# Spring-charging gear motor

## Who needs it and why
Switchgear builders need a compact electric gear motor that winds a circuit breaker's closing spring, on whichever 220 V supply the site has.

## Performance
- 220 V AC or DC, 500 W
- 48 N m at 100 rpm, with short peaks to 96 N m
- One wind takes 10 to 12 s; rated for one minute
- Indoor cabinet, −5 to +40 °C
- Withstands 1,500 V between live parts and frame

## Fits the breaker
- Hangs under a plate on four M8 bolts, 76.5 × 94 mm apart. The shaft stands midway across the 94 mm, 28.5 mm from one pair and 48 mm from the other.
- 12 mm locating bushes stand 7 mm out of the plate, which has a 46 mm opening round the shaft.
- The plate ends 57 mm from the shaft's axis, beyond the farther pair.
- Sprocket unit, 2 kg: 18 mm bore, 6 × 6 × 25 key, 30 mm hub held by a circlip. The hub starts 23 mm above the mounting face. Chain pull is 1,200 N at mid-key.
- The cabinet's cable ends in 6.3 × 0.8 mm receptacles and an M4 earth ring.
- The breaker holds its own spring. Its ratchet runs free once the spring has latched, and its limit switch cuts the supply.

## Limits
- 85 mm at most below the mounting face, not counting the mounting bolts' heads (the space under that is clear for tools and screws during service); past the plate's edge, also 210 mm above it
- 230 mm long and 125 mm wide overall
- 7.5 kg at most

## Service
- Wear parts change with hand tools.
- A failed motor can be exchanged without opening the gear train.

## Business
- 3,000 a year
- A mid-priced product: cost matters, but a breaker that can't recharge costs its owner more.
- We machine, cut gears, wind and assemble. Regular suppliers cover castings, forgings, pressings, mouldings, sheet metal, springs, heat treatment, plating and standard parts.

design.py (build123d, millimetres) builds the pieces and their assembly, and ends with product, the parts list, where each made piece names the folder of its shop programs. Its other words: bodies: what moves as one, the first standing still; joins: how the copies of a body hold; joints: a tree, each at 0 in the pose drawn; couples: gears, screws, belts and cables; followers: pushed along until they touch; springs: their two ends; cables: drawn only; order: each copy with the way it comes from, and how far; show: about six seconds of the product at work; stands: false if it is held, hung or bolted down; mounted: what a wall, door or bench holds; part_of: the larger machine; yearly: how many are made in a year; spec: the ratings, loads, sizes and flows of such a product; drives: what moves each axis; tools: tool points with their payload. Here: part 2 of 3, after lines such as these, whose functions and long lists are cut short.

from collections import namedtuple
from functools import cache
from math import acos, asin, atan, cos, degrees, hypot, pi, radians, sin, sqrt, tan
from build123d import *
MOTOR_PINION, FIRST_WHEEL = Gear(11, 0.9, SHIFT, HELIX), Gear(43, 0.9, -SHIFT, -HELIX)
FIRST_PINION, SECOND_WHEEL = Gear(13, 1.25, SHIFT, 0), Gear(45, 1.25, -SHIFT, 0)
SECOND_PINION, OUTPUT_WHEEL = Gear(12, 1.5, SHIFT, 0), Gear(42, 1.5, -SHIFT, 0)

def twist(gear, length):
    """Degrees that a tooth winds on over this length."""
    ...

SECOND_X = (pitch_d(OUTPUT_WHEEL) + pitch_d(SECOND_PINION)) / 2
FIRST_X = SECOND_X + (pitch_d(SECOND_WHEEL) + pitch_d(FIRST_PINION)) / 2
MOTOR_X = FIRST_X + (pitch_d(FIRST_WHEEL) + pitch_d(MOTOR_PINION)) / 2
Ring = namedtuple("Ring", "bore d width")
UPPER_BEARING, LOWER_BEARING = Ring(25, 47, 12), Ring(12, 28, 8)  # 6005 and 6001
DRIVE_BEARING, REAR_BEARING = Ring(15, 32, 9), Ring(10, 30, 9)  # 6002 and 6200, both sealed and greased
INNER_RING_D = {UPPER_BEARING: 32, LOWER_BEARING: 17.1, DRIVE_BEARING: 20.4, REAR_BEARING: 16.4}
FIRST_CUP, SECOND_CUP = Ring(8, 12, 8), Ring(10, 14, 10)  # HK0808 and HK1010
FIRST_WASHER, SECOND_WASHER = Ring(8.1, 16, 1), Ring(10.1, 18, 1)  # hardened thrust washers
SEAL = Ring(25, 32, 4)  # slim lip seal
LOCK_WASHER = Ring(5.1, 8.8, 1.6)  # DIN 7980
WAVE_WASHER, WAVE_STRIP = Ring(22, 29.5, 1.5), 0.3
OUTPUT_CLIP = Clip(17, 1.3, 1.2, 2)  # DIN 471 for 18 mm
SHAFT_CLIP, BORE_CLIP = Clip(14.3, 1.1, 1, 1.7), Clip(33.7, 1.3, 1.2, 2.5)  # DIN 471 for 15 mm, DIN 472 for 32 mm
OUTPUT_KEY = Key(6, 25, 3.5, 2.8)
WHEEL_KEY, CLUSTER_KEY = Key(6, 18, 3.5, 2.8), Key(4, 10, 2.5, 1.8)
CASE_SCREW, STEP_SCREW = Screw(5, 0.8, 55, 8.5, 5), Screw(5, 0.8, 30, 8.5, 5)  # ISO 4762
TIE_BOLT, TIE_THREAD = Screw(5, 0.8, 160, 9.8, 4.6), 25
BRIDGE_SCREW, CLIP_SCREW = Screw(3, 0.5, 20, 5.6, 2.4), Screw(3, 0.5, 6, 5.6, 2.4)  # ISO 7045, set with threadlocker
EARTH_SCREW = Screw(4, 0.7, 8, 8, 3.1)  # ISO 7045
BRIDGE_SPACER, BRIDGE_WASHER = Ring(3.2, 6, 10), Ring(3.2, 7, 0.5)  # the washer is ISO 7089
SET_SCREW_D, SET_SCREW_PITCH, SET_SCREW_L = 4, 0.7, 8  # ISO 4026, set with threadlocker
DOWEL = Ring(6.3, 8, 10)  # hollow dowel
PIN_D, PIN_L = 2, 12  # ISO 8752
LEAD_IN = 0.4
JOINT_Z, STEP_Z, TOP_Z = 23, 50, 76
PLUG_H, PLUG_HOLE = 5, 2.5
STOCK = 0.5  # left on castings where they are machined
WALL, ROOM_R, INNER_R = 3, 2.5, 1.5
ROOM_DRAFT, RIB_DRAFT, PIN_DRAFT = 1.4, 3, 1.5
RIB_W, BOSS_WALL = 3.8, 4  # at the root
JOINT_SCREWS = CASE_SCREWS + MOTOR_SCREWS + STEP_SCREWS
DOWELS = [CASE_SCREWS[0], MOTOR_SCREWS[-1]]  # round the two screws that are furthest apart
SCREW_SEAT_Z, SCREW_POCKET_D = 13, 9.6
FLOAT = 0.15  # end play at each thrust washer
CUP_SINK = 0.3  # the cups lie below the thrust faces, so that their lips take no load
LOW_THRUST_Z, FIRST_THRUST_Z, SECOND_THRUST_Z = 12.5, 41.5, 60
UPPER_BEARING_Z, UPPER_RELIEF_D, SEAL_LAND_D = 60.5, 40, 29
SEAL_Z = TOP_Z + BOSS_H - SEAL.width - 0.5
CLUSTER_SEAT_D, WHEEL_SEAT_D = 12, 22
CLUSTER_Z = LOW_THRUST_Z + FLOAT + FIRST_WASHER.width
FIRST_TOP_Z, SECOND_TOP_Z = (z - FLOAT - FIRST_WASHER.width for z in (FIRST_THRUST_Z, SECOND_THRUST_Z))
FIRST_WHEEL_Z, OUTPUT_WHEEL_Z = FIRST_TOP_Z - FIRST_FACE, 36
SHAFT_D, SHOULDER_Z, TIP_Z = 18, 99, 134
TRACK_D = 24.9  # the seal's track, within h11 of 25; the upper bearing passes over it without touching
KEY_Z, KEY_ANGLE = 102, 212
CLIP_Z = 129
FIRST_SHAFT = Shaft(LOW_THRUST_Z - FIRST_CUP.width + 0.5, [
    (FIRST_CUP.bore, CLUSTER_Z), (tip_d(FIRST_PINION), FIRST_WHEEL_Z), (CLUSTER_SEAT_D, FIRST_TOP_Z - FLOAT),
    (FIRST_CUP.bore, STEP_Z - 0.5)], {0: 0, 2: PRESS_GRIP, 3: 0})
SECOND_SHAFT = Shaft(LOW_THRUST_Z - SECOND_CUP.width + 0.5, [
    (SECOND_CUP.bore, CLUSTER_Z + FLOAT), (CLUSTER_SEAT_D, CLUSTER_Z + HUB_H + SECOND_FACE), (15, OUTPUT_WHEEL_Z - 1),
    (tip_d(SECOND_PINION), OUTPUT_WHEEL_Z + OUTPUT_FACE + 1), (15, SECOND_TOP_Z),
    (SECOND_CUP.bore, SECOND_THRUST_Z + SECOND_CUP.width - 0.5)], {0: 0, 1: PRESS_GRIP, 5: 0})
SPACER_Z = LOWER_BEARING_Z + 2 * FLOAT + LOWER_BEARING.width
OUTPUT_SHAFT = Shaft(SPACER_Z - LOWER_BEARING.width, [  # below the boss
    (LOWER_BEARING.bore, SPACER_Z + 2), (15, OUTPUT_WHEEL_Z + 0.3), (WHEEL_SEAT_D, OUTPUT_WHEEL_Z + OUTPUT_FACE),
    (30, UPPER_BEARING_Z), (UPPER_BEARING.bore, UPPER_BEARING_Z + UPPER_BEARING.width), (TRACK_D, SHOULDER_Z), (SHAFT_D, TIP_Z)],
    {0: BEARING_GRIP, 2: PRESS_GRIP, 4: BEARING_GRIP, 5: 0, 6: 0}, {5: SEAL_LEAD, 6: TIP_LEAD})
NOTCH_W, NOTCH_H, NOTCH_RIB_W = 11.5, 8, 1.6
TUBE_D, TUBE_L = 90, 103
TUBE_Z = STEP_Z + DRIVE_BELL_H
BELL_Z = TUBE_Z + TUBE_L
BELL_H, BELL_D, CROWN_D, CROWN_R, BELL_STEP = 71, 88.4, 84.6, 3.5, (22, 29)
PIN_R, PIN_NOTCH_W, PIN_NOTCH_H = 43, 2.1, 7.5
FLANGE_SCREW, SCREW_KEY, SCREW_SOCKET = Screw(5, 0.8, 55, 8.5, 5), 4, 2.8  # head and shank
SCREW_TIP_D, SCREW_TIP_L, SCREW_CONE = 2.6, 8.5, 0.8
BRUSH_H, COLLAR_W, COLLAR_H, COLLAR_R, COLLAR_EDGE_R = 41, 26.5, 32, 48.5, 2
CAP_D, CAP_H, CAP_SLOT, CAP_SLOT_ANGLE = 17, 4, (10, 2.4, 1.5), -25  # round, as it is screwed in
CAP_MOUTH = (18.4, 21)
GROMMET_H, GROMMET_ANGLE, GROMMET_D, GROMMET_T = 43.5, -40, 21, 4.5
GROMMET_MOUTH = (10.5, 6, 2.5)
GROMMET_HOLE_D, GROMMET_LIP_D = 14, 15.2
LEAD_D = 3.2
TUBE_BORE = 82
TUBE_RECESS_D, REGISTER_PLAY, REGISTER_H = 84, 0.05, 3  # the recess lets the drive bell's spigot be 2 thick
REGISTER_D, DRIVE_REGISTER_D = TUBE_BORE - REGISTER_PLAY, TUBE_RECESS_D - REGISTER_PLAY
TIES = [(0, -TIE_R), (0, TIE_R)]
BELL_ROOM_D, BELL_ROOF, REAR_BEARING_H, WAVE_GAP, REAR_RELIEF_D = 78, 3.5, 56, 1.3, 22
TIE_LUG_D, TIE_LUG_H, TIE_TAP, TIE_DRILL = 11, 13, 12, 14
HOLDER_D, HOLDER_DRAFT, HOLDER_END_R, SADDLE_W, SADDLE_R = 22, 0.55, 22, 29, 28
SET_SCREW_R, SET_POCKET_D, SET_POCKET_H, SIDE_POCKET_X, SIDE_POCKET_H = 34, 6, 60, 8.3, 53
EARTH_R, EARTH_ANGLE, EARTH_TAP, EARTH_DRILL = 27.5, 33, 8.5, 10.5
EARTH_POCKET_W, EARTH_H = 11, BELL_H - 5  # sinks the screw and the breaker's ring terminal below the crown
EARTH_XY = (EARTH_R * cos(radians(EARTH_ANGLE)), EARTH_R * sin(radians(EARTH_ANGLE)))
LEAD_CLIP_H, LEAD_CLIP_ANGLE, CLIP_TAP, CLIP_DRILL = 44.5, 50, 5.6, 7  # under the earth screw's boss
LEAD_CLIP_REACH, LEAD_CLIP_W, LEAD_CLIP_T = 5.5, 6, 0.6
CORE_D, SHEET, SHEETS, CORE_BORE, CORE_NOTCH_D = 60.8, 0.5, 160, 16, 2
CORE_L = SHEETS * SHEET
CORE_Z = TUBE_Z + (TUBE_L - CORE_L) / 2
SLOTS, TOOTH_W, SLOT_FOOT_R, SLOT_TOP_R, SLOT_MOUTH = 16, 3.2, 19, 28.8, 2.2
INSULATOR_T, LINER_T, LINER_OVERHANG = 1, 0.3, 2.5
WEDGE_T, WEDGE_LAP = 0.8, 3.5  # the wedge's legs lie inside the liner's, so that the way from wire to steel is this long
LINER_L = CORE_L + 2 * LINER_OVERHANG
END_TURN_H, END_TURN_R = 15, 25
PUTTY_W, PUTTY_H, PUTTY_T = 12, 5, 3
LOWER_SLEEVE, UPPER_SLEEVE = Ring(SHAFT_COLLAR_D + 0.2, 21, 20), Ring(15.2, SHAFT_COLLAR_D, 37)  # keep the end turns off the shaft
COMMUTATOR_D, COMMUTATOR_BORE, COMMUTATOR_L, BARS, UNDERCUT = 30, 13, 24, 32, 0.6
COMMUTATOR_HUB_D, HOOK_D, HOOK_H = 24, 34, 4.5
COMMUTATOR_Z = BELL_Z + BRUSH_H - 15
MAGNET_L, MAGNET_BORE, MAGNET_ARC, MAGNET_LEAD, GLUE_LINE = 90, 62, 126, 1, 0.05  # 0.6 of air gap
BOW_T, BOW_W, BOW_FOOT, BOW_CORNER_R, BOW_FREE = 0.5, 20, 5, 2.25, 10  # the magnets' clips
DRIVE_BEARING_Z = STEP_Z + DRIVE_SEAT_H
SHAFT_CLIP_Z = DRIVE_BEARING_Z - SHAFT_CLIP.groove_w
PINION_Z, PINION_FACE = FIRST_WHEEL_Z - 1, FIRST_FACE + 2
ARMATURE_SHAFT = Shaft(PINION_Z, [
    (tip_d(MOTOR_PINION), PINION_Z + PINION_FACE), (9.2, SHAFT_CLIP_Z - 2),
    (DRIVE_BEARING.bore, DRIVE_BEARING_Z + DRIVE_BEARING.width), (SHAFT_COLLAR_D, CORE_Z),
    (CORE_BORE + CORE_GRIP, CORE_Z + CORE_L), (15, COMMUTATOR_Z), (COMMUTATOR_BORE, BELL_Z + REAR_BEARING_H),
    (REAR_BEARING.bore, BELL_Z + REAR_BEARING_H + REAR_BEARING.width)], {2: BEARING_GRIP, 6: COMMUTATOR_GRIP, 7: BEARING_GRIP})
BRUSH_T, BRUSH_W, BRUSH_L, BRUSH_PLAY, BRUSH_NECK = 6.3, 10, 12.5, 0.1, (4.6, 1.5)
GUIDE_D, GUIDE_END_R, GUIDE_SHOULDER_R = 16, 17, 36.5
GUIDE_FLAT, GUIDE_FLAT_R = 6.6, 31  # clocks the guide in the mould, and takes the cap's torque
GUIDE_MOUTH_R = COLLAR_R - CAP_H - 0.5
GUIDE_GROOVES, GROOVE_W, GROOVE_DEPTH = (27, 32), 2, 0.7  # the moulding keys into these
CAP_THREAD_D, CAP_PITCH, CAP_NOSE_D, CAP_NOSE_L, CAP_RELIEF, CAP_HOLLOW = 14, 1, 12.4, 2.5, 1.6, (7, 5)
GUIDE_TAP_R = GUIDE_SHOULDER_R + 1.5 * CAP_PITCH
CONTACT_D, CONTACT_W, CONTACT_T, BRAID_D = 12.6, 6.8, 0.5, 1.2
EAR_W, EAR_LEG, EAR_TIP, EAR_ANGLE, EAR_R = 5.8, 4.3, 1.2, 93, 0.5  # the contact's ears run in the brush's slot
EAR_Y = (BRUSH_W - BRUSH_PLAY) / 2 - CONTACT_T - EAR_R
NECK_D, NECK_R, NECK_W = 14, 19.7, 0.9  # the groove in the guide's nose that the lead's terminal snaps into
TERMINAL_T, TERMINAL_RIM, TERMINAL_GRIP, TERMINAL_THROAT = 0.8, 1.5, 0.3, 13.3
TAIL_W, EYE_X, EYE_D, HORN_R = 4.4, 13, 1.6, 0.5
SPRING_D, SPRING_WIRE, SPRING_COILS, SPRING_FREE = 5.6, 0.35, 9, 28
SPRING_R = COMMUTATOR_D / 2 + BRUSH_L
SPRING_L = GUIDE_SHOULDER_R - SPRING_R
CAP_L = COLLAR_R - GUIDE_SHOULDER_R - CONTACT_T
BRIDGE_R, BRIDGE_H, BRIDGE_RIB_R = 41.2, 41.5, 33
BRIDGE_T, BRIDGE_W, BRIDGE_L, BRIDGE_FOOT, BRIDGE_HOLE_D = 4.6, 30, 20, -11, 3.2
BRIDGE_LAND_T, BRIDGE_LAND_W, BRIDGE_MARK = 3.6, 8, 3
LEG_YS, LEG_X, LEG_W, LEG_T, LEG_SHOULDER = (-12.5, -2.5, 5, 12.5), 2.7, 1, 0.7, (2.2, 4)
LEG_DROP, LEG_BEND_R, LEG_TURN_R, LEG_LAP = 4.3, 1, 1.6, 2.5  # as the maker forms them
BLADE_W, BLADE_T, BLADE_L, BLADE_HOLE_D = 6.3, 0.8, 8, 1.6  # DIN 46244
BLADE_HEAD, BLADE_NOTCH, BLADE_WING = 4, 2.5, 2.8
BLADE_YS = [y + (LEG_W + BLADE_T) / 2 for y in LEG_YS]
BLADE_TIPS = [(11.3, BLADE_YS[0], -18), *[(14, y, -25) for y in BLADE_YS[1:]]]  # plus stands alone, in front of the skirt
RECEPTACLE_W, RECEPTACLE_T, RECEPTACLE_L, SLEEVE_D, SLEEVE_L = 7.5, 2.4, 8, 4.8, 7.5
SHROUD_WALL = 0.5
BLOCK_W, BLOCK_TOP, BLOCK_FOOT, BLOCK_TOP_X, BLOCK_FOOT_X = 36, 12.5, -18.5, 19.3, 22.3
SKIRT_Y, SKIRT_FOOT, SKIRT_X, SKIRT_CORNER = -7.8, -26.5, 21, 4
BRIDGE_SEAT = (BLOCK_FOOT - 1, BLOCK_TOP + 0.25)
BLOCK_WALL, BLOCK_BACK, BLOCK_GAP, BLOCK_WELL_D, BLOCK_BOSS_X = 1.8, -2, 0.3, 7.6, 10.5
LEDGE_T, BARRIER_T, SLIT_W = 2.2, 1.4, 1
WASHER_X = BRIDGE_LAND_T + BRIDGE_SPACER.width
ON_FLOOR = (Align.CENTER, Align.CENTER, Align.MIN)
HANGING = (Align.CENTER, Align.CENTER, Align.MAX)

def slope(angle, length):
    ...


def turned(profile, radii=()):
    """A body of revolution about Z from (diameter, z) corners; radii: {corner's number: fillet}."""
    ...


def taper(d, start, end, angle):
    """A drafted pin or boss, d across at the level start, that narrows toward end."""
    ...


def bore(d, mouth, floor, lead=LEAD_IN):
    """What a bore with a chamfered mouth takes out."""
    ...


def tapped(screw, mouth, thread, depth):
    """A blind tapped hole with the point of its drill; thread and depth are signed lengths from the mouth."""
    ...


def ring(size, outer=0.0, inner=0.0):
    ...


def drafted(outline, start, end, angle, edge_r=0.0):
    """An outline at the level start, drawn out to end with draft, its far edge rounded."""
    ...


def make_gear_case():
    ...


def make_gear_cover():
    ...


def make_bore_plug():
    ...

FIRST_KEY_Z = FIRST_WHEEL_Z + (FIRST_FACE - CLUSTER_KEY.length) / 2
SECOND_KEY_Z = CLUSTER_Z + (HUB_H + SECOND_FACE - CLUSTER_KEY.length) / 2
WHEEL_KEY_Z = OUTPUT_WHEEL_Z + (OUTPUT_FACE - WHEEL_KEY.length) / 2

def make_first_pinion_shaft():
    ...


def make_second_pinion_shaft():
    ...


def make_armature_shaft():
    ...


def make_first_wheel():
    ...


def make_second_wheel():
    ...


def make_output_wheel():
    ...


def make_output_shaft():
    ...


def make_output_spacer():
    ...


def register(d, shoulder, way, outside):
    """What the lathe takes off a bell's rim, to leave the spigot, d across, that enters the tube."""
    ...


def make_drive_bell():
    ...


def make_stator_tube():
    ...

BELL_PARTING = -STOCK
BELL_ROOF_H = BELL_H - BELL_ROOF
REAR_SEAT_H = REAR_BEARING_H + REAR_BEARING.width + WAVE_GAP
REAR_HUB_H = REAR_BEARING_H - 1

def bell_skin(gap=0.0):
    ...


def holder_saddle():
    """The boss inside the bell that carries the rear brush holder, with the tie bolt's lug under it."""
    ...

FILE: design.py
@cache
def bell_room():
    """What the die's core forms inside the brush bell."""
    hub_d, roof_d = REAR_BEARING.d + 2 * BOSS_WALL, BELL_ROOM_D - 2 * slope(1.15, BELL_ROOF_H + REGISTER_H)
    with BuildSketch() as ribs:
        with Locations((BRIDGE_RIB_R + 7, 0)):
            SlotOverall(16, 10)
    with BuildSketch() as earth_pad:
        with PolarLocations(REAR_BEARING.d / 2 + 1, 1, EARTH_ANGLE):
            RectangleRounded(BELL_D / 2, EARTH_POCKET_W + 2 * WALL + 1, 2.5, align=(Align.MIN, Align.CENTER))
    with BuildPart() as room:
        add(turned([(0, -REGISTER_H), (BELL_ROOM_D, -REGISTER_H), (roof_d, BELL_ROOF_H), (hub_d + 0.6, BELL_ROOF_H), (hub_d - 0.6, REAR_HUB_H),
                    (REAR_BEARING.d - 0.6, REAR_HUB_H), (REAR_BEARING.d - 1.4, REAR_SEAT_H - STOCK), (REAR_RELIEF_D + 0.4, REAR_SEAT_H - STOCK),
                    (REAR_RELIEF_D, BELL_ROOF_H), (0, BELL_ROOF_H)], {2: 2, 3: INNER_R, 4: 1}))
        with PolarLocations(0, 2):
            add(holder_saddle(), mode=Mode.SUBTRACT)
        wall = room.faces().filter_by(GeomType.CONE).sort_by(SortBy.AREA)[-1]
        fillet([edge for edge in wall.edges() if abs(edge.center().X) < SADDLE_W and 0 < edge.center().Z < BELL_ROOF_H - 3], 1)
        add(drafted(ribs.sketch, BELL_H, BRIDGE_H - 5, 1.6, 2), mode=Mode.SUBTRACT)
        add(drafted(earth_pad.sketch, BELL_H, EARTH_H - WALL, RIB_DRAFT, INNER_R), mode=Mode.SUBTRACT)
        with Locations(EARTH_XY):
            add(taper(9.4, EARTH_H - 2, LEAD_CLIP_H, 2.5), mode=Mode.SUBTRACT)
    return room.part


def bell_pins():
    """The cored holes: those of the core, those of the cavity, and that of the slide for the rear holder."""
    below = [Pos(xy) * taper(3.8, TIE_LUG_H - 1, TIE_LUG_H + 10, 2.5) for xy in TIES]
    above = [Pos(x, side * SET_SCREW_R) * taper(SET_POCKET_D + 0.6, BELL_H, h, 2.5) for side in (-1, 1)
             for x, h in ((0, SET_POCKET_H), (-SIDE_POCKET_X, SIDE_POCKET_H), (SIDE_POCKET_X, SIDE_POCKET_H))]
    with BuildSketch() as earth_pocket:
        with PolarLocations(EARTH_R + EARTH_POCKET_W, 1, EARTH_ANGLE):
            SlotCenterToCenter(2 * EARTH_POCKET_W, EARTH_POCKET_W + 0.6)
    above += [drafted(earth_pocket.sketch, BELL_H, EARTH_H, RIB_DRAFT, 0.8)]
    above += [Pos(0, side * SET_SCREW_R) * taper(3, SET_POCKET_H, BRUSH_H + HOLDER_D / 2 + 1.5, 3) for side in (-1, 1)]
    return below, above, Pos(Z=BRUSH_H) * Rot(X=-90) * taper(HOLDER_D - 0.5, BELL_D / 2, SADDLE_R - 0.5, 2)


@cache
def brush_bell_casting():
    below, above, side = bell_pins()
    with BuildPart() as casting:
        add(bell_skin())
        add(taper(REGISTER_D + 1.2, BELL_PARTING, -REGISTER_H, 4))
        for hollow in (bell_room(), *below, *above, side, Rot(Z=180) * side):
            add(hollow, mode=Mode.SUBTRACT)
    return casting.part


def make_brush_bell():
    with BuildPart() as bell:
        add(brush_bell_casting())
        add(register(REGISTER_D, 0, -1, BELL_D), mode=Mode.SUBTRACT)
        add(bore(REAR_BEARING.d, REAR_HUB_H, REAR_SEAT_H), mode=Mode.SUBTRACT)
        with Locations(*TIES):
            add(tapped(TIE_BOLT, TIE_LUG_H, TIE_TAP, TIE_DRILL), mode=Mode.SUBTRACT)
        with Locations(EARTH_XY):
            add(tapped(EARTH_SCREW, EARTH_H, -EARTH_TAP, -EARTH_DRILL), mode=Mode.SUBTRACT)
            add(tapped(CLIP_SCREW, LEAD_CLIP_H, CLIP_TAP, CLIP_DRILL), mode=Mode.SUBTRACT)
        # Holder bores and their set screws
        with Locations((0, 0, BRUSH_H)):
            Cylinder(HOLDER_D / 2, BELL_D, rotation=(90, 0, 0), mode=Mode.SUBTRACT)
        with Locations(*[(0, side * SET_SCREW_R, BRUSH_H) for side in (-1, 1)]):
            Cylinder(SET_SCREW_D / 2, SET_POCKET_H - BRUSH_H, align=ON_FLOOR, mode=Mode.SUBTRACT)
        # Grommet hole, rectifier seat with its thread, and the notch for the clocking pin
        with Locations(radial(GROMMET_ANGLE, GROMMET_H, BELL_ROOM_D / 2 - 4)):
            Cylinder(GROMMET_HOLE_D / 2, 10, align=ON_FLOOR, mode=Mode.SUBTRACT)
        with Locations(radial(0, BRIDGE_H, BRIDGE_R)):
            with Locations((0, sum(BRIDGE_SEAT) / 2)):
                Box(BELL_D, BRIDGE_SEAT[1] - BRIDGE_SEAT[0], 4, align=ON_FLOOR, mode=Mode.SUBTRACT)
            Cylinder(BRIDGE_SCREW.d / 2, BRIDGE_R - BRIDGE_RIB_R + 2, align=HANGING, mode=Mode.SUBTRACT)
        with BuildSketch(Plane(radial(180, 0, PIN_R - PIN_D / 2 - 0.2))):
            SlotOverall(2 * PIN_NOTCH_H, PIN_NOTCH_W, rotation=90)
        extrude(amount=4, mode=Mode.SUBTRACT)
    return bell.part


def radial(angle, z, r=0.0):
    """A frame r out from the motor's axis, its Z pointing outward at this angle and its Y up."""
    return Rot(Z=angle + 90) * Pos(0, -r, z) * Rot(X=90)


def make_flange_screw():
    """Comes up through cover and case into the motor's flange, and ends in a thin pilot tip."""
    s = FLANGE_SCREW
    with BuildPart() as screw:
        add(turned([(0, s.head_h), (s.head_d, s.head_h), (s.head_d, 0), (s.d, 0), (s.d, SCREW_CONE - s.length), (SCREW_TIP_D, -s.length),
                    (SCREW_TIP_D, -s.length - SCREW_TIP_L), (0, -s.length - SCREW_TIP_L)], {1: 0.5, 6: 0.5}))
        with BuildSketch(Plane.XY.offset(s.head_h)):
            RegularPolygon(SCREW_KEY / 2, 6, major_radius=False)
        extrude(amount=-SCREW_SOCKET, mode=Mode.SUBTRACT)
    return screw.part


# ================================================================ field and armature
def make_magnet():
    """An arc about +X with radial edges; its bore has a lead-in for the core at each end."""
    inner, outer = MAGNET_BORE / 2, TUBE_BORE / 2 - GLUE_LINE
    with BuildPart() as magnet:
        with BuildSketch(Plane.XZ.rotated((0, 0, -MAGNET_ARC / 2))) as section:
            with Locations((inner, 0)):
                Rectangle(outer - inner, MAGNET_L, align=Align.MIN)
            chamfer(section.vertices(), MAGNET_LEAD)
        revolve(axis=Axis.Z, revolution_arc=MAGNET_ARC)
    return magnet.part


BOW_R = (TUBE_BORE - BOW_T) / 2
BOW_LEAN = degrees(asin((BOW_CORNER_R + BOW_T / 2 - 0.15) / (BOW_R - BOW_CORNER_R)))  # drawn 0.15 into the magnets that it presses
BOW_BENDS = [(BOW_CORNER_R, 90 + BOW_LEAN), (BOW_R, 180 - MAGNET_ARC - 2 * BOW_LEAN), (BOW_CORNER_R, 90 + BOW_LEAN)]
BOW_HEADING = Vector(1, 0).rotate(Axis.Z, MAGNET_ARC / 2)
BOW_START = Vector((BOW_R - BOW_CORNER_R) * cos(radians(BOW_LEAN)) - BOW_FOOT,
                   (BOW_R - BOW_CORNER_R) * sin(radians(BOW_LEAN)) - BOW_CORNER_R).rotate(Axis.Z, MAGNET_ARC / 2)


def make_magnet_clip():
    """A bow of strip behind the tie bolt; its feet press on the magnets' radial edges, and so wedge it against the tube."""
    with BuildPart() as clip:
        with BuildLine():
            run = Line(BOW_START, BOW_START + BOW_HEADING * BOW_FOOT)
            for radius, angle in BOW_BENDS:
                run = JernArc(run @ 1, run % 1, radius, angle)
            Line(run @ 1, run @ 1 + (run % 1) * BOW_FOOT)
        with BuildSketch(Plane(BOW_START, x_dir=(0, 0, 1), z_dir=BOW_HEADING)):
            Rectangle(BOW_W, BOW_T)
        sweep()
    return clip.part


SLOT_HALF = 180 / SLOTS
SLOT_FOOT = SLOT_FOOT_R * sin(radians(SLOT_HALF)) - TOOTH_W / 2
LINER_R, WEDGE_R, WEDGE_FOOT_R = SLOT_TOP_R - 0.1, SLOT_TOP_R - WEDGE_T, SLOT_TOP_R - WEDGE_LAP


def slot_corners(inset, top):
    """The upper half of a slot on +X, inset from its walls: the bottom, where the round foot ends, and where the flank ends."""
    r, lean = SLOT_FOOT - inset, radians(SLOT_HALF)
    x, y = SLOT_FOOT_R - r * sin(lean), r * cos(lean)
    return (SLOT_FOOT_R - r, 0), (x, y), (top, y + (top - x) * tan(lean))


def slot(inset, top):
    bottom, (x0, y0), (x1, y1) = slot_corners(inset, top)
    with BuildSketch() as outline:
        with BuildLine():
            ThreePointArc((x0, y0), bottom, (x0, -y0))
            Polyline((x0, -y0), (x1, -y1), (x1, y1), (x0, y0))
        make_face()
    return outline.sketch


def make_lamination():
    """The notch in the bore runs on the key of the stacking mandrel, which lines up the slots."""
    with BuildPart() as lamination:
        with BuildSketch() as sheet:
            Circle(CORE_D / 2)
            Circle(CORE_BORE / 2, mode=Mode.SUBTRACT)
            with Locations((CORE_BORE / 2, 0)):
                Circle(CORE_NOTCH_D / 2, mode=Mode.SUBTRACT)
            with PolarLocations(0, SLOTS):
                add(slot(0, SLOT_TOP_R), mode=Mode.SUBTRACT)
            with PolarLocations(CORE_D / 2, SLOTS):
                Rectangle(5, SLOT_MOUTH, mode=Mode.SUBTRACT)
        extrude(amount=SHEET)
    return lamination.part


def make_end_insulator():
    """Lies round the shaft's collar or the upper sleeve, out of the way of the press."""
    with BuildPart() as insulator:
        with BuildSketch():
            Circle(SLOT_TOP_R)
            Circle(LOWER_SLEEVE.bore / 2, mode=Mode.SUBTRACT)
            with PolarLocations(0, SLOTS):
                add(slot(0, CORE_D / 2), mode=Mode.SUBTRACT)
        extrude(amount=INSULATOR_T)
    return insulator.part


def liner_leg():
    _, (x0, y0), (x1, y1) = slot_corners(LINER_T, LINER_R)
    return hypot(x1 - x0, y1 - y0)


def make_slot_liner():
    with BuildPart() as liner:
        with BuildSketch():
            add(slot(0, SLOT_TOP_R))
            add(slot(LINER_T, CORE_D / 2), mode=Mode.SUBTRACT)
            split(bisect_by=Plane.YZ.offset(LINER_R), keep=Keep.BOTTOM)
        extrude(amount=LINER_L)
    return liner.part


def wedge_corners():
    """A channel that caps the coil, its back under the tooth tips and its legs along the liner."""
    half = [slot_corners(inset, top)[2] for inset, top in ((LINER_T, SLOT_TOP_R), (LINER_T, WEDGE_FOOT_R),
                                                           (LINER_T + WEDGE_T, WEDGE_FOOT_R), (LINER_T + WEDGE_T, WEDGE_R))]
    return half + [(x, -y) for x, y in half[::-1]]


def make_slot_wedge():
    with BuildPart() as wedge:
        with BuildSketch():
            Polygon(*wedge_corners(), align=None)
        extrude(amount=LINER_L)
    return wedge.part


def make_lower_sleeve():
    return ring(LOWER_SLEEVE)


def make_upper_sleeve():
    return ring(UPPER_SLEEVE)


LINER_Z = CORE_Z - LINER_OVERHANG


def make_winding():
    """32 lap coils of 22 turns, 0.375 mm wire, as one body: bundles in the slots, end turns, bound leads to the hooks"""
    top, hooks = LINER_L + END_TURN_H, COMMUTATOR_Z - LINER_Z
    with BuildPart() as winding:
        with BuildSketch():
            with PolarLocations(0, SLOTS):
                add([slot(LINER_T, WEDGE_FOOT_R), slot(LINER_T + WEDGE_T, WEDGE_R)])
        extrude(amount=LINER_L)
        add(turned([(LOWER_SLEEVE.d, 0), (2 * END_TURN_R, 0), (2 * END_TURN_R, -END_TURN_H), (LOWER_SLEEVE.d, -END_TURN_H)], {2: 8, 3: 4}))
        add(turned([(UPPER_SLEEVE.d, LINER_L), (2 * END_TURN_R, LINER_L), (2 * END_TURN_R, top - 3), (COMMUTATOR_D - 1, top + 4),
                    (COMMUTATOR_D - 1, hooks - 5), (HOOK_D - 1, hooks), (COMMUTATOR_HUB_D + 2, hooks), (UPPER_SLEEVE.d, hooks - 5)], {2: 8, 3: 6}))
    return winding.part


def make_balancing_putty():
    """A dab on each end turn; the balancing machine gives each rotor its own amount and angle"""
    with BuildPart() as putty:
        with BuildSketch(Plane.YZ.offset(END_TURN_R + PUTTY_T)):
            SlotOverall(PUTTY_W, PUTTY_H)
        extrude(amount=-2 * PUTTY_T)
        fillet(putty.edges().group_by(Axis.X)[-1], PUTTY_T / 2)
        Cylinder(END_TURN_R, 2 * PUTTY_H, rotation=(0, 0, 180), mode=Mode.SUBTRACT)
    return putty.part


def make_commutator_hub():
    return ring(Ring(COMMUTATOR_BORE, COMMUTATOR_HUB_D, COMMUTATOR_L), inner=LEAD_IN)


def make_commutator_bars():
    with BuildPart() as bars:
        add(ring(Ring(COMMUTATOR_HUB_D, COMMUTATOR_D, COMMUTATOR_L)))
        add(ring(Ring(COMMUTATOR_HUB_D, HOOK_D, HOOK_H)))
        with PolarLocations(COMMUTATOR_D / 2 - 1, BARS):
            Box(4, UNDERCUT, COMMUTATOR_L, align=(Align.MIN, Align.CENTER, Align.MIN), mode=Mode.SUBTRACT)
    return bars.part


# ================================================================ brush gear; Z points outward from the motor's axis, Y up
def guide_body():
    """The outside of the brush guide, with the grooves and the flat that key it in its holder."""
    with BuildPart() as body:
        add(turned([(0, GUIDE_END_R), (GUIDE_D, GUIDE_END_R), (GUIDE_D, GUIDE_MOUTH_R), (0, GUIDE_MOUTH_R)]))
        with Locations(*[(0, 0, r) for r in GUIDE_GROOVES]):
            add(ring(Ring(GUIDE_D - 2 * GROOVE_DEPTH, GUIDE_D + 1, GROOVE_W)), mode=Mode.SUBTRACT)
        with Locations((0, GUIDE_FLAT)):
            Box(GUIDE_D, GUIDE_D, GUIDE_FLAT_R, align=(Align.CENTER, Align.MIN, Align.MIN), mode=Mode.SUBTRACT)
    return body.part


def make_brush_guide():
    with BuildPart() as guide:
        add(guide_body())
        with Locations((0, 0, NECK_R)):
            add(ring(Ring(NECK_D, GUIDE_D + 1, NECK_W)), mode=Mode.SUBTRACT)
        add(bore(CAP_THREAD_D, GUIDE_MOUTH_R, GUIDE_TAP_R), mode=Mode.SUBTRACT)
        with Locations((0, 0, GUIDE_SHOULDER_R)):
            Cylinder((CAP_THREAD_D - CAP_PITCH) / 2, CAP_L, align=ON_FLOOR, mode=Mode.SUBTRACT)
        Box(BRUSH_T + BRUSH_PLAY, BRUSH_W + BRUSH_PLAY, COLLAR_R, align=ON_FLOOR, mode=Mode.SUBTRACT)
    return guide.part


def make_brush_terminal():
    """An open ring, drawn 0.15 into the neck that it grips with about 8 N; the lead is hooked through the eye in its tail and soldered."""
    inner = (NECK_D - TERMINAL_GRIP) / 2
    with BuildPart() as terminal:
        with BuildSketch() as outline:
            Circle(inner + TERMINAL_RIM)
            with Locations((EYE_X / 2, 0)):
                SlotCenterToCenter(EYE_X, TAIL_W)
            Circle(inner, mode=Mode.SUBTRACT)
            Rectangle(TERMINAL_THROAT, NECK_D, align=(Align.CENTER, Align.MIN), mode=Mode.SUBTRACT)
            fillet(outline.vertices().group_by(Axis.Y)[-1], HORN_R)
            with Locations((EYE_X, 0)):
                Circle(EYE_D / 2, mode=Mode.SUBTRACT)
        extrude(amount=TERMINAL_T)
    return terminal.part


HOLDER_PARTING = COLLAR_R - COLLAR_EDGE_R - 1


def stem_d(r):
    """The holder's stem at this distance from the motor's axis; it is a slip fit at the bell's outside."""
    return HOLDER_D - 0.15 - 2 * slope(HOLDER_DRAFT, CROWN_D / 2 - r)


def oval(size, z):
    with BuildSketch(Plane.XY.offset(z)) as outline:
        Ellipse(size[0] / 2, size[1] / 2)
    return outline.sketch


@cache
def holder_body():
    """The holder with its mouth and its insert's room still filled; the collar's back is a saddle that fits the bell."""
    with BuildPart() as holder:
        loft([oval((COLLAR_W - 0.4, COLLAR_H - 0.4), SADDLE_R + 8), oval((COLLAR_W, COLLAR_H), HOLDER_PARTING)])
        add(radial(0, BRUSH_H).inverse() * bell_skin(), mode=Mode.SUBTRACT)
        loft([oval((COLLAR_W - shrink, COLLAR_H - shrink), HOLDER_PARTING + (COLLAR_R - HOLDER_PARTING) * rise)
              for shrink, rise in ((0, 0), (0.4, 0.35), (1.6, 0.72), (3.2, 0.92), (5, 1))])
        add(taper(stem_d(HOLDER_PARTING - 2), HOLDER_PARTING - 2, HOLDER_END_R, HOLDER_DRAFT))
        chamfer(holder.edges().group_by(Axis.Z)[0], LEAD_IN)
    return holder.part


def holder_mouth():
    with BuildPart() as mouth:
        loft([oval((CAP_D + 0.5, CAP_D + 0.6), GUIDE_MOUTH_R), oval(CAP_MOUTH, COLLAR_R)])
    return mouth.part


def make_brush_holder():
    with BuildPart() as holder:
        add(holder_body())
        add(holder_mouth(), mode=Mode.SUBTRACT)
        add(guide_body(), mode=Mode.SUBTRACT)
    return holder.part


def cap_stem():
    """The turned outline of the cap's stem, from its nose up to the head."""
    head = CAP_L - CAP_H
    return [(CAP_NOSE_D, 0), (CAP_NOSE_D, CAP_NOSE_L - 0.8), (CAP_THREAD_D, CAP_NOSE_L), (CAP_THREAD_D, head - CAP_RELIEF),
            (CAP_NOSE_D, head - CAP_RELIEF), (CAP_NOSE_D, head)]


def cap_body(stem):
    length, width, depth = CAP_SLOT
    with BuildPart() as cap:
        add(turned([(0, 0), *stem, (CAP_D, CAP_L - CAP_H), (CAP_D - 0.1, CAP_L), (0, CAP_L)], {len(stem) + 2: 0.5}))
        add(taper(CAP_HOLLOW[0], 0, CAP_HOLLOW[1], 2), mode=Mode.SUBTRACT)
        with BuildSketch(Plane.XY.offset(CAP_L)):
            Rectangle(length, width)
        extrude(amount=-depth, taper=2, mode=Mode.SUBTRACT)
    return cap.part


def make_brush_cap():
    return cap_body(cap_stem())


def make_brush():
    with BuildPart() as brush:
        Box(BRUSH_T, BRUSH_W, SPRING_R, align=ON_FLOOR)
        Cylinder(COMMUTATOR_D / 2, BRUSH_W, rotation=(90, 0, 0), mode=Mode.SUBTRACT)
        with Locations((0, 0, SPRING_R)):
            Cylinder(BRUSH_NECK[0] / 2, BRUSH_NECK[1], align=ON_FLOOR)
    return brush.part


def make_brush_spring():
    return ring(Ring(SPRING_D - 2 * SPRING_WIRE, SPRING_D, SPRING_L))


def make_brush_contact():
    """The wings lie on the guide's shoulder; the pointed ears enter its slot before the cap's thread starts, and keep it from turning."""
    with BuildPart() as contact:
        with BuildLine(Plane.YZ):
            Line((0, CONTACT_T / 2), (EAR_Y, CONTACT_T / 2))
            bend = CenterArc((EAR_Y, -EAR_R), EAR_R + CONTACT_T / 2, 90, -EAR_ANGLE)
            PolarLine(bend @ 1, EAR_LEG, -EAR_ANGLE)
        with BuildSketch(Plane.XZ):
            with Locations((0, CONTACT_T / 2)):
                Rectangle(EAR_W, CONTACT_T)
        sweep()
        chamfer(contact.faces().sort_by(Axis.Z)[0].edges().sort_by(SortBy.LENGTH)[:2], EAR_TIP)
        mirror(about=Plane.XZ)
        with BuildSketch():
            Circle(CONTACT_D / 2)
            Rectangle(CONTACT_D + 1, CONTACT_W, mode=Mode.INTERSECT)
        extrude(amount=CONTACT_T)
        Cylinder(BRAID_D / 2 + 0.15, 4 * CONTACT_T, mode=Mode.SUBTRACT)
    return contact.part


# ================================================================ rectifier and leads; origin at the screw hole in the seat, X outward
def make_bridge():
    with BuildPart() as bridge:
        with BuildSketch(Plane.YZ) as outline:
            with Locations((0, BRIDGE_FOOT)):
                Rectangle(BRIDGE_W, BRIDGE_L, align=(Align.CENTER, Align.MIN))
            chamfer(outline.vertices().group_by(Axis.Y)[-1].sort_by(Axis.X)[0], BRIDGE_MARK)
            Circle(BRIDGE_HOLE_D / 2, mode=Mode.SUBTRACT)
        extrude(amount=BRIDGE_T)
        with BuildSketch(Plane.YZ.offset(BRIDGE_LAND_T)):
            with Locations((0, BRIDGE_L / 2)):
                SlotCenterToCenter(BRIDGE_L, BRIDGE_LAND_W, rotation=90)
        extrude(amount=BRIDGE_T, mode=Mode.SUBTRACT)
    return bridge.part


def bridge_leg(radius, angle, run):
    """A lead from the bridge's foot: it drops, is bent outward by the angle, and runs on to its blade."""
    with BuildPart() as leg:
        with BuildLine(Plane.XZ):
            Line((LEG_X, BRIDGE_FOOT), (LEG_X, BRIDGE_FOOT - LEG_DROP))
            bend = CenterArc((LEG_X + radius, BRIDGE_FOOT - LEG_DROP), radius, 180, angle)
            PolarLine(bend @ 1, run, angle - 90)
        with BuildSketch(Plane.XY.offset(BRIDGE_FOOT)):
            with Locations((LEG_X, 0)):
                Rectangle(LEG_T, LEG_W)
        sweep()
        with Locations((LEG_X, 0, BRIDGE_FOOT)):
            Box(LEG_T, *LEG_SHOULDER, align=HANGING)
    return leg.part


def make_bridge_lead():
    return bridge_leg(LEG_BEND_R, 90, BLADE_TIPS[1][0] - BLADE_W / 2 - BLADE_WING + LEG_LAP - LEG_X - LEG_BEND_R)


def make_bridge_plus_lead():
    return bridge_leg(LEG_TURN_R, 180, BLADE_TIPS[0][2] + BLADE_L + LEG_LAP - BRIDGE_FOOT + LEG_DROP)


def blade_corners():
    """From the tip up: the tab, the notch that straddles the cover's ledge, and the wing that the bridge's lead is soldered to."""
    half, top, floor = BLADE_W / 2, BLADE_L + BLADE_HEAD, BLADE_W / 2 - BLADE_NOTCH
    return [(1 - half, 0), (half - 1, 0), (half, 1), (half, BLADE_L), (floor, BLADE_L), (floor, BLADE_L + LEDGE_T), (half, BLADE_L + LEDGE_T),
            (half, top), (-half - BLADE_WING, top), (-half - BLADE_WING, BLADE_L), (-half, BLADE_L), (-half, 1)]


def make_bridge_blade():
    with BuildPart() as blade:
        with BuildSketch(Plane.XZ):
            Polygon(*blade_corners(), align=None)
            with Locations((0, BLADE_L / 2)):
                Circle(BLADE_HOLE_D / 2, mode=Mode.SUBTRACT)
        extrude(amount=BLADE_T / 2, both=True)
    return blade.part


def make_receptacle():
    """Origin at the blade's tip; the crimp barrel hangs below it."""
    with BuildPart() as receptacle:
        with BuildSketch(Plane.XY.offset(-1)):
            SlotOverall(RECEPTACLE_W, RECEPTACLE_T)
        extrude(amount=RECEPTACLE_L)
        Box(BLADE_W, BLADE_T - 0.04, RECEPTACLE_L, align=ON_FLOOR, mode=Mode.SUBTRACT)
        with Locations((0, 0, -1)):
            Cylinder(LEAD_D / 2, SLEEVE_L / 2, align=HANGING)
    return receptacle.part


def make_receptacle_sleeve():
    """Covers the crimp barrel and, as a shroud, the whole receptacle."""
    with BuildPart() as sleeve:
        add(ring(Ring(LEAD_D, SLEEVE_D, SLEEVE_L), 0.3))
        with BuildSketch(Plane.XY.offset(SLEEVE_L - SHROUD_WALL)):
            SlotOverall(RECEPTACLE_W + 2 * SHROUD_WALL, RECEPTACLE_T + 2 * SHROUD_WALL)
            Circle(LEAD_D / 2, mode=Mode.SUBTRACT)
        extrude(amount=RECEPTACLE_L + SHROUD_WALL)
        with BuildSketch(Plane.XY.offset(SLEEVE_L)):
            SlotOverall(RECEPTACLE_W, RECEPTACLE_T)
        extrude(amount=RECEPTACLE_L, mode=Mode.SUBTRACT)
    return sleeve.part


def block_solid(inset):
    """The rectifier cover's outside, or with an inset the room in it: a hood, open below, and a skirt round the three rear blades."""
    half, top, past = BLOCK_W / 2 - inset, BLOCK_TOP - inset, 2 * inset
    with BuildPart() as block:
        with BuildSketch(Plane.YZ.offset(BLOCK_BACK)) as face:
            Polygon((-half, BLOCK_FOOT - past), (SKIRT_Y, BLOCK_FOOT - past), (SKIRT_Y, SKIRT_FOOT - past), (half, SKIRT_FOOT - past),
                    (half, top), (-half, top), align=None)
            fillet(face.vertices(), 0.6)
        extrude(amount=BLOCK_FOOT_X - BLOCK_BACK + 1, taper=1)
        with BuildSketch(Plane.XZ):
            low, knee = SKIRT_FOOT - past - 1, SKIRT_FOOT + SKIRT_CORNER
            corner = [(SKIRT_X + 1, low), (SKIRT_X + 1, knee), (SKIRT_X - inset, knee)] if inset else [(SKIRT_X - SKIRT_CORNER - 1, low), (SKIRT_X, knee)]
            Polygon((BLOCK_BACK, BLOCK_TOP + 1), (BLOCK_BACK, low), *corner, (SKIRT_X - inset, BLOCK_FOOT + 0.6 + inset / 2),
                    (BLOCK_FOOT_X - inset, BLOCK_FOOT + 0.9 + inset / 2), (BLOCK_TOP_X - inset, BLOCK_TOP + 1), align=None)
        extrude(amount=BLOCK_W, both=True, mode=Mode.INTERSECT)
    return block.part


def block_well():
    """The well for the screw's head, and under it the hole in which the spacer has play."""
    hole = BRIDGE_SPACER.d + 0.1
    return Rot(Y=90) * turned([(0, BLOCK_BOSS_X), (hole, BLOCK_BOSS_X), (hole + 0.1, WASHER_X), (BLOCK_WELL_D, WASHER_X),
                               (BLOCK_WELL_D + 0.4, BLOCK_FOOT_X), (0, BLOCK_FOOT_X)])


def block_web(x, y, z):
    """A wall inside the cover between the pairs y and z, from its edge at x to the front, toward which it thickens."""
    with BuildPart() as web:
        with BuildSketch(Plane.YZ.offset(x)):
            with Locations((sum(y) / 2, sum(z) / 2)):
                Rectangle(y[1] - y[0], z[1] - z[0])
        extrude(amount=BLOCK_FOOT_X - x, taper=-0.55)
    return web.part

def make_rectifier_cover():
    half, wall_y = BLOCK_W / 2 - BLOCK_WALL / 2, SKIRT_Y + BLOCK_WALL
    (plus_x, _, plus_z), (rear_x, _, rear_z) = [(x - BLADE_W / 2, y, z + BLADE_L) for x, y, z in BLADE_TIPS[:2]]
    ledge = lambda z: (z + 0.06, z + LEDGE_T - 0.06)
    with BuildPart() as room:
        add(block_solid(BLOCK_WALL))
        # The ledges that carry the blades, the skirt's front wall, and the barriers between the blades
        webs = [block_web(plus_x, (-half, wall_y - 0.5), ledge(plus_z)), block_web(rear_x, (SKIRT_Y + 0.5, half), ledge(rear_z)),
                block_web(plus_x - 0.5, (SKIRT_Y, wall_y - 0.3), (BLOCK_FOOT, plus_z + LEDGE_T + 0.5))]
        webs += [block_web(rear_x - BLADE_WING, ((a + b - BARRIER_T) / 2, (a + b + BARRIER_T) / 2), (SKIRT_FOOT - 1, rear_z + BLADE_HEAD))
                 for a, b in zip(BLADE_YS[1:], BLADE_YS[2:])]
        webs += [block_web(BLOCK_BACK, (SKIRT_Y - 1, wall_y - 0.3), (SKIRT_FOOT - 1, BLOCK_FOOT + 1))]
        for web in (*webs, Rot(Y=90) * taper(BLOCK_WELL_D + 2 * BLOCK_WALL, BLOCK_FOOT_X, BLOCK_BOSS_X, 2)):
            add(web, mode=Mode.SUBTRACT)
    with BuildPart() as bell:
        add(Pos(-BRIDGE_R, 0, -BRIDGE_H) * Rot(Z=180) * bell_skin(BLOCK_GAP))
        with Locations((0, 0, BRIDGE_SEAT[0] + BLOCK_GAP)):
            Box(BLOCK_W, 2 * BLOCK_W, BELL_H, align=(Align.MIN, Align.CENTER, Align.MIN), mode=Mode.SUBTRACT)
    with BuildPart() as cover:
        add(block_solid(0))
        for hollow in (room.part, block_well(), bell.part):
            add(hollow, mode=Mode.SUBTRACT)
        with Locations(*[(x + BLADE_W / 2 - BLADE_NOTCH, y, z + BLADE_L + LEDGE_T / 2) for x, y, z in BLADE_TIPS]):
            Box(BLADE_W, SLIT_W, LEDGE_T + 1, align=(Align.MAX, Align.CENTER, Align.CENTER), mode=Mode.SUBTRACT)
    return cover.part


GROMMET_R = CROWN_D / 2 - 0.1
GROMMET_GRIP, GROMMET_NOSE, LEAD_PITCH = 4.9, 2, 3.4
GROMMET_BACK = -GROMMET_GRIP - GROMMET_NOSE


def make_grommet():
    """A strain relief bush; origin on the bell's outside, Z outward. Its wedge, which kinks and locks the leads, is drawn in one with it"""
    length, width, depth = GROMMET_MOUTH
    with BuildPart() as bush:
        add(turned([(0, GROMMET_BACK), (GROMMET_HOLE_D - 1, GROMMET_BACK), (GROMMET_LIP_D, -GROMMET_GRIP - 0.3), (GROMMET_LIP_D, -GROMMET_GRIP),
                    (GROMMET_HOLE_D, -GROMMET_GRIP), (GROMMET_HOLE_D, 0), (GROMMET_D, 0), (GROMMET_D, GROMMET_T), (0, GROMMET_T)], {7: 1.2}))
        with BuildSketch(Plane.XY.offset(GROMMET_T)):
            SlotCenterToCenter(LEAD_PITCH, LEAD_D, rotation=90)
        extrude(amount=GROMMET_BACK - GROMMET_T, mode=Mode.SUBTRACT)
        with BuildSketch(Plane.XY.offset(GROMMET_T)):
            SlotOverall(length, width, rotation=90)
        extrude(amount=-depth, taper=15, mode=Mode.SUBTRACT)
    return bush.part


LOOP_R = LEAD_D / 2 + LEAD_CLIP_T


def make_lead_clip():
    """A P-clip that hangs under its boss; origin on the screw, the loop toward +X."""
    with BuildPart() as clip:
        with BuildSketch(Plane.XZ):
            with Locations((LEAD_CLIP_REACH, 0)):
                Rectangle(LEAD_CLIP_REACH + LEAD_CLIP_W / 2, 2 * LEAD_CLIP_T, align=Align.MAX)
            with Locations((LEAD_CLIP_REACH, -LOOP_R)):
                Circle(LOOP_R)
                Circle(LEAD_D / 2, mode=Mode.SUBTRACT)
        extrude(amount=LEAD_CLIP_W / 2, both=True)
        Cylinder(CLIP_SCREW.d / 2 + 0.1, 2 * LEAD_CLIP_T, align=HANGING, mode=Mode.SUBTRACT)
    return clip.part


# ================================================================ standard parts
def ball_row(bearing, play=0.0):
    with BuildPart() as row:
        with Locations((0, 0, bearing.width / 2)):
            Torus(INNER_RING_D[bearing] / 2 - 1, 1.7 + play)
    return row.part


def inner_ring(bearing):
    with BuildPart() as inner:
        add([ring(Ring(bearing.bore, INNER_RING_D[bearing], bearing.width), inner=0.3), ball_row(bearing)])
    return inner.part


def outer_ring(bearing):
    with BuildPart() as outer:
        add(ring(Ring(INNER_RING_D[bearing] + 0.6, bearing.d, bearing.width), outer=0.3))
        add(ball_row(bearing, 0.04), mode=Mode.SUBTRACT)
    return outer.part


def needle_cup(cup):
    return ring(Ring(cup.bore + 0.03, cup.d, cup.width), 0.5, 0.3)


def parallel_key(key):
    """Stands on z = 0 with its underside on x = 0."""
    with BuildPart() as body:
        with BuildSketch(Plane.YZ):
            with Locations((0, key.length / 2)):
                SlotOverall(key.length, key.width, rotation=90)
        extrude(amount=key.width)
        chamfer(body.edges().group_by(Axis.X)[-1] + body.edges().group_by(Axis.X)[0], 0.25)
    return body.part


def headed_screw(s, pan):
    with BuildPart() as screw:
        add(turned([(0, s.head_h), (s.head_d, s.head_h), (s.head_d, 0), (s.d, 0), (s.d, 0.12 * s.d - s.length), (0.76 * s.d, -s.length), (0, -s.length)],
                   {1: 0.6 * s.head_h if pan else 0.4}))
        with BuildSketch(Plane.XY.offset(s.head_h)):
            if pan:
                Rectangle(0.9 * s.d, 0.2 * s.d)
                Rectangle(0.2 * s.d, 0.9 * s.d)
            else:
                RegularPolygon(SCREW_KEY / 2, 6, major_radius=False)
        extrude(amount=-0.55 * s.head_h, mode=Mode.SUBTRACT)
    return screw.part


def make_set_screw():
    with BuildPart() as screw:
        Cylinder(SET_SCREW_D / 2, SET_SCREW_L, align=HANGING)
        chamfer(screw.edges().group_by(Axis.Z)[0], 0.45)
        with BuildSketch():
            RegularPolygon(SET_SCREW_D / 4, 6, major_radius=False)
        extrude(amount=-2.5, mode=Mode.SUBTRACT)
    return screw.part


def make_dowel():
    return ring(DOWEL, 0.3)


def make_clocking_pin():
    return ring(Ring(PIN_D - 0.8, PIN_D, PIN_L), 0.2)


def shaft_circlip(c):
    """The ears stand on +X."""
    rim = c.groove_d / 2 + c.ear - 0.1
    with BuildPart() as clip:
        with BuildSketch():
            with Locations((-0.5, 0)):
                Circle(rim)
            with Locations((rim, -c.ear - 0.4), (rim, c.ear + 0.4)):
                Circle(c.ear)
                Circle(c.ear / 2, mode=Mode.SUBTRACT)
            Circle(c.groove_d / 2, mode=Mode.SUBTRACT)
            Rectangle(c.groove_d, 1.2, align=(Align.MIN, Align.CENTER), mode=Mode.SUBTRACT)
        extrude(amount=c.t)
    return clip.part


def bore_circlip(c):
    with BuildPart() as clip:
        with BuildSketch():
            Circle(c.groove_d / 2)
            with Locations((0.6, 0)):
                Circle(c.groove_d / 2 - c.ear, mode=Mode.SUBTRACT)
            Rectangle(c.groove_d, 4 * c.ear, align=(Align.MIN, Align.CENTER), mode=Mode.SUBTRACT)
            with PolarLocations(c.groove_d / 2 - c.ear - 0.3, 2, -25, 100):
                Circle(c.ear)
                Circle(c.ear / 2, mode=Mode.SUBTRACT)
        extrude(amount=c.t)
    return clip.part


def make_shaft_seal():
    s = SEAL
    return turned([(s.bore + 1.2, s.width), (s.d - 0.8, s.width), (s.d, s.width - 0.4), (s.d, 0), (s.d - 2, 0), (s.d - 2, s.width - 1),
                   (s.bore + 3, s.width - 1), (s.bore + 2.4, 0.4), (s.bore + 0.8, 0.4), (TRACK_D - 0.2, 1.2), (s.bore + 1.2, s.width - 1)])


def make_wave_washer():
    """2.3 high when free, 55 N at its fitted 1.3; drawn only 0.2 higher than it sits"""
    w, rise = WAVE_WASHER, WAVE_WASHER.width - WAVE_STRIP
    wave = [(k * w.d / 12, rise / 2 * (1 + cos(k * pi / 2.6))) for k in range(-7, 8)]
    with BuildPart() as washer:
        with BuildSketch(Plane.XZ):
            with BuildLine():
                under, over = Spline(wave), Spline([(x, z + WAVE_STRIP) for x, z in wave])
                Line(under @ 0, over @ 0)
                Line(under @ 1, over @ 1)
            make_face()
        extrude(amount=w.d, both=True)
        add(Pos(Z=-1) * ring(Ring(w.bore, w.d, w.width + 2)), mode=Mode.INTERSECT)
    return washer.part


# ================================================================ assembly
def in_mesh(wheel_gear, angle, pinion_gear):
    """The angle of a pinion that stands on the +X side of its wheel."""
    return (180 + (180 - angle * wheel_gear.teeth) / pinion_gear.teeth) % 360


SECOND_ANGLE = in_mesh(OUTPUT_WHEEL, KEY_ANGLE, SECOND_PINION)
FIRST_ANGLE = in_mesh(SECOND_WHEEL, SECOND_ANGLE, FIRST_PINION)
ARMATURE_ANGLE = in_mesh(FIRST_WHEEL, FIRST_ANGLE, MOTOR_PINION) - twist(MOTOR_PINION, FIRST_WHEEL_Z - PINION_Z)
MOTOR = Pos(MOTOR_X, 0, 0)
BRUSHES = [MOTOR * radial(angle, BELL_Z + BRUSH_H) for angle in (-90, 90)]
GROMMET = MOTOR * radial(GROMMET_ANGLE, BELL_Z + GROMMET_H, GROMMET_R)
BRIDGE = MOTOR * Pos(BRIDGE_R, 0, BELL_Z + BRIDGE_H)
BLADES = [BRIDGE * Pos(tip) for tip in BLADE_TIPS]
PLUS, MINUS = BLADES[0], BLADES[-1]
TERMINALS = [place * Pos(Z=NECK_R + NECK_W / 2) * Rot(Y=flip) * Pos(Z=-TERMINAL_T / 2) for place, flip in zip(BRUSHES, (0, 180))]
LEAD_CLIP = MOTOR * Pos(*EARTH_XY, BELL_Z + LEAD_CLIP_H) * Rot(Z=LEAD_CLIP_ANGLE)

if __name__ == "__main__":
    output, second, first = Rot(Z=KEY_ANGLE), Pos(SECOND_X, 0) * Rot(Z=SECOND_ANGLE), Pos(FIRST_X, 0) * Rot(Z=FIRST_ANGLE)
    armature, upward = MOTOR * Rot(Z=ARMATURE_ANGLE), Rot(X=180)
    slots = [armature * Rot(Z=k * 360 / SLOTS) for k in range(SLOTS)]
    washer_seats = [Pos(*xy, SCREW_SEAT_Z) for xy in JOINT_SCREWS] + [MOTOR * Pos(*xy, STEP_Z + NOTCH_H) for xy in TIES]
    under_washer = Pos(Z=-LOCK_WASHER.width)
    earth = MOTOR * Pos(*EARTH_XY, BELL_Z + EARTH_H)
    bridge_axis = BRIDGE * Rot(Y=90)
    cluster_key, lock_washer, putty = parallel_key(CLUSTER_KEY), ring(LOCK_WASHER), make_balancing_putty()
    case_screw, step_screw, tie_bolt = headed_screw(CASE_SCREW, pan=False), headed_screw(STEP_SCREW, pan=False), headed_screw(TIE_BOLT, pan=True)
    first_cup, second_cup, first_washer, second_washer = needle_cup(FIRST_CUP), needle_cup(SECOND_CUP), ring(FIRST_WASHER), ring(SECOND_WASHER)
    dowel, flange_screw, magnet, magnet_clip = make_dowel(), make_flange_screw(), make_magnet(), make_magnet_clip()
    lamination, insulator, liner, wedge = make_lamination(), make_end_insulator(), make_slot_liner(), make_slot_wedge()
    holder, guide, cap, brush = make_brush_holder(), make_brush_guide(), make_brush_cap(), make_brush()
    spring, contact, terminal, set_screw = make_brush_spring(), make_brush_contact(), make_brush_terminal(), make_set_screw()
    bridge_lead, blade, receptacle, sleeve = make_bridge_lead(), make_bridge_blade(), make_receptacle(), make_receptacle_sleeve()
    key_floor = CLUSTER_SEAT_D / 2 - CLUSTER_KEY.shaft_depth

    assembly = Compound(children=[
        Location() * make_gear_case(),  # Gear case-1
        Location() * make_gear_cover(),  # Gear cover-1
        Pos(SECOND_X, 0, TOP_Z - PLUG_H) * make_bore_plug(),  # Bore plug-1
        Pos(Z=SEAL_Z) * make_shaft_seal(),  # Shaft seal-1
        *[Pos(*xy, JOINT_Z - DOWEL.width / 2) * dowel for xy in DOWELS],  # Dowel
        *[seat * under_washer * lock_washer for seat in washer_seats],  # Lock washer
        *[seat * under_washer * upward * case_screw for seat in washer_seats[:4]],  # Case screw
        *[seat * under_washer * upward * flange_screw for seat in washer_seats[4:8]],  # Flange screw
        *[seat * under_washer * upward * step_screw for seat in washer_seats[8:10]],  # Step screw
        *[Pos(FIRST_X, 0, z) * first_cup for z in (LOW_THRUST_Z - CUP_SINK - FIRST_CUP.width, FIRST_THRUST_Z + CUP_SINK)],  # First needle cup
        *[Pos(SECOND_X, 0, z) * second_cup for z in (LOW_THRUST_Z - CUP_SINK - SECOND_CUP.width, SECOND_THRUST_Z + CUP_SINK)],  # Second needle cup
        Pos(Z=UPPER_BEARING_Z) * outer_ring(UPPER_BEARING),  # Upper bearing outer-1
        Pos(Z=UPPER_BEARING_Z) * inner_ring(UPPER_BEARING),  # Upper bearing inner-1
        Pos(Z=OUTPUT_SHAFT.foot) * outer_ring(LOWER_BEARING),  # Lower bearing outer-1
        Pos(Z=OUTPUT_SHAFT.foot) * inner_ring(LOWER_BEARING),  # Lower bearing inner-1
        output * Pos(Z=OUTPUT_SHAFT.foot) * make_output_shaft(),  # Output shaft-1
        output * Pos(Z=OUTPUT_WHEEL_Z) * make_output_wheel(),  # Output wheel-1
        output * Pos(WHEEL_SEAT_D / 2 - WHEEL_KEY.shaft_depth, 0, WHEEL_KEY_Z) * parallel_key(WHEEL_KEY),  # Wheel key-1
        output * Pos(SHAFT_D / 2 - OUTPUT_KEY.shaft_depth, 0, KEY_Z) * parallel_key(OUTPUT_KEY),  # Output key-1
        Pos(Z=SPACER_Z) * make_output_spacer(),  # Output spacer-1
        Pos(Z=CLIP_Z) * shaft_circlip(OUTPUT_CLIP),  # Circlip-1
        second * Pos(Z=SECOND_SHAFT.foot) * make_second_pinion_shaft(),  # Second pinion shaft-1
        second * Pos(Z=CLUSTER_Z) * make_second_wheel(),  # Second wheel-1
        *[second * Pos(Z=z) * second_washer for z in (LOW_THRUST_Z + FLOAT, SECOND_TOP_Z)],  # Second thrust washer
        first * Pos(Z=FIRST_SHAFT.foot) * make_first_pinion_shaft(),  # First pinion shaft-1
        first * Pos(Z=FIRST_WHEEL_Z) * make_first_wheel(),  # First wheel-1
        *[first * Pos(Z=z) * first_washer for z in (LOW_THRUST_Z + FLOAT, FIRST_TOP_Z)],  # First thrust washer
        *[place * Pos(key_floor, 0, z) * cluster_key for place, z in ((first, FIRST_KEY_Z), (second, SECOND_KEY_Z))],  # Cluster key
        MOTOR * Pos(Z=STEP_Z) * make_drive_bell(),  # Drive bell-1
        MOTOR * Pos(Z=TUBE_Z) * make_stator_tube(),  # Stator tube-1
        MOTOR * Pos(Z=BELL_Z) * make_brush_bell(),  # Brush bell-1
        *[seat * under_washer * upward * tie_bolt for seat in washer_seats[10:]],  # Tie bolt
        MOTOR * Pos(-PIN_R, 0, BELL_Z - PIN_L / 2) * make_clocking_pin(),  # Clocking pin-1
        *[MOTOR * Rot(Z=angle) * Pos(Z=TUBE_Z + (TUBE_L - MAGNET_L) / 2) * magnet for angle in (0, 180)],  # Magnet
        *[MOTOR * Rot(Z=angle) * Pos(Z=TUBE_Z + TUBE_L / 2) * magnet_clip for angle in (180, 0)],  # Magnet clip
        armature * Pos(Z=ARMATURE_SHAFT.foot) * make_armature_shaft(),  # Armature shaft-1
        *[armature * Pos(Z=CORE_Z + k * SHEET) * lamination for k in range(SHEETS)],  # Lamination
        *[armature * Pos(Z=z) * insulator for z in (CORE_Z - INSULATOR_T, CORE_Z + CORE_L)],  # End insulator
        armature * Pos(Z=CORE_Z - INSULATOR_T - LOWER_SLEEVE.width) * make_lower_sleeve(),  # Lower sleeve-1
        armature * Pos(Z=CORE_Z + CORE_L) * make_upper_sleeve(),  # Upper sleeve-1
        *[place * Pos(Z=LINER_Z) * liner for place in slots],  # Slot liner
        *[place * Pos(Z=LINER_Z) * wedge for place in slots],  # Slot wedge
        armature * Pos(Z=LINER_Z) * make_winding(),  # Winding-1
        *[armature * Pos(Z=z) * putty for z in (LINER_Z - PUTTY_H / 2 - 1, LINER_Z + LINER_L + PUTTY_H / 2 + 1)],  # Balancing putty
        armature * Pos(Z=COMMUTATOR_Z) * make_commutator_hub(),  # Commutator hub-1
        armature * Pos(Z=COMMUTATOR_Z) * make_commutator_bars(),  # Commutator bars-1
        MOTOR * Pos(Z=DRIVE_BEARING_Z) * outer_ring(DRIVE_BEARING),  # Drive bearing outer-1
        MOTOR * Pos(Z=DRIVE_BEARING_Z) * inner_ring(DRIVE_BEARING),  # Drive bearing inner-1
        MOTOR * Pos(Z=DRIVE_BEARING_Z - BORE_CLIP.t) * bore_circlip(BORE_CLIP),  # Bore circlip-1
        MOTOR * Pos(Z=SHAFT_CLIP_Z) * shaft_circlip(SHAFT_CLIP),  # Armature circlip-1
        MOTOR * Pos(Z=BELL_Z + REAR_BEARING_H) * outer_ring(REAR_BEARING),  # Rear bearing outer-1
        MOTOR * Pos(Z=BELL_Z + REAR_BEARING_H) * inner_ring(REAR_BEARING),  # Rear bearing inner-1
        MOTOR * Pos(Z=BELL_Z + REAR_SEAT_H - WAVE_GAP) * make_wave_washer(),  # Wave washer-1
        *[place * holder for place in BRUSHES],  # Brush holder
        *[place * guide for place in BRUSHES],  # Brush guide
        *[place * terminal for place in TERMINALS],  # Brush terminal
        *[place * brush for place in BRUSHES],  # Carbon brush
        *[place * Pos(Z=SPRING_R) * spring for place in BRUSHES],  # Brush spring
        *[place * Pos(Z=GUIDE_SHOULDER_R) * contact for place in BRUSHES],  # Brush contact
        *[place * Pos(Z=COLLAR_R - CAP_L) * Rot(Z=CAP_SLOT_ANGLE) * cap for place in BRUSHES],  # Brush cap
        *[MOTOR * Pos(0, side * SET_SCREW_R, BELL_Z + BRUSH_H + stem_d(SET_SCREW_R) / 2 + SET_SCREW_L) * set_screw for side in (-1, 1)],  # Set screw
        GROMMET * make_grommet(),  # Grommet-1
        BRIDGE * make_bridge(),  # Bridge rectifier-1
        BRIDGE * Pos(Y=LEG_YS[0]) * make_bridge_plus_lead(),  # Bridge plus lead-1
        *[BRIDGE * Pos(Y=y) * bridge_lead for y in LEG_YS[1:]],  # Bridge lead
        *[place * blade for place in BLADES],  # Bridge blade
        BRIDGE * make_rectifier_cover(),  # Rectifier cover-1
        bridge_axis * Pos(Z=BRIDGE_LAND_T) * ring(BRIDGE_SPACER, 0.3),  # Bridge spacer-1
        bridge_axis * Pos(Z=WASHER_X) * ring(BRIDGE_WASHER),  # Bridge washer-1
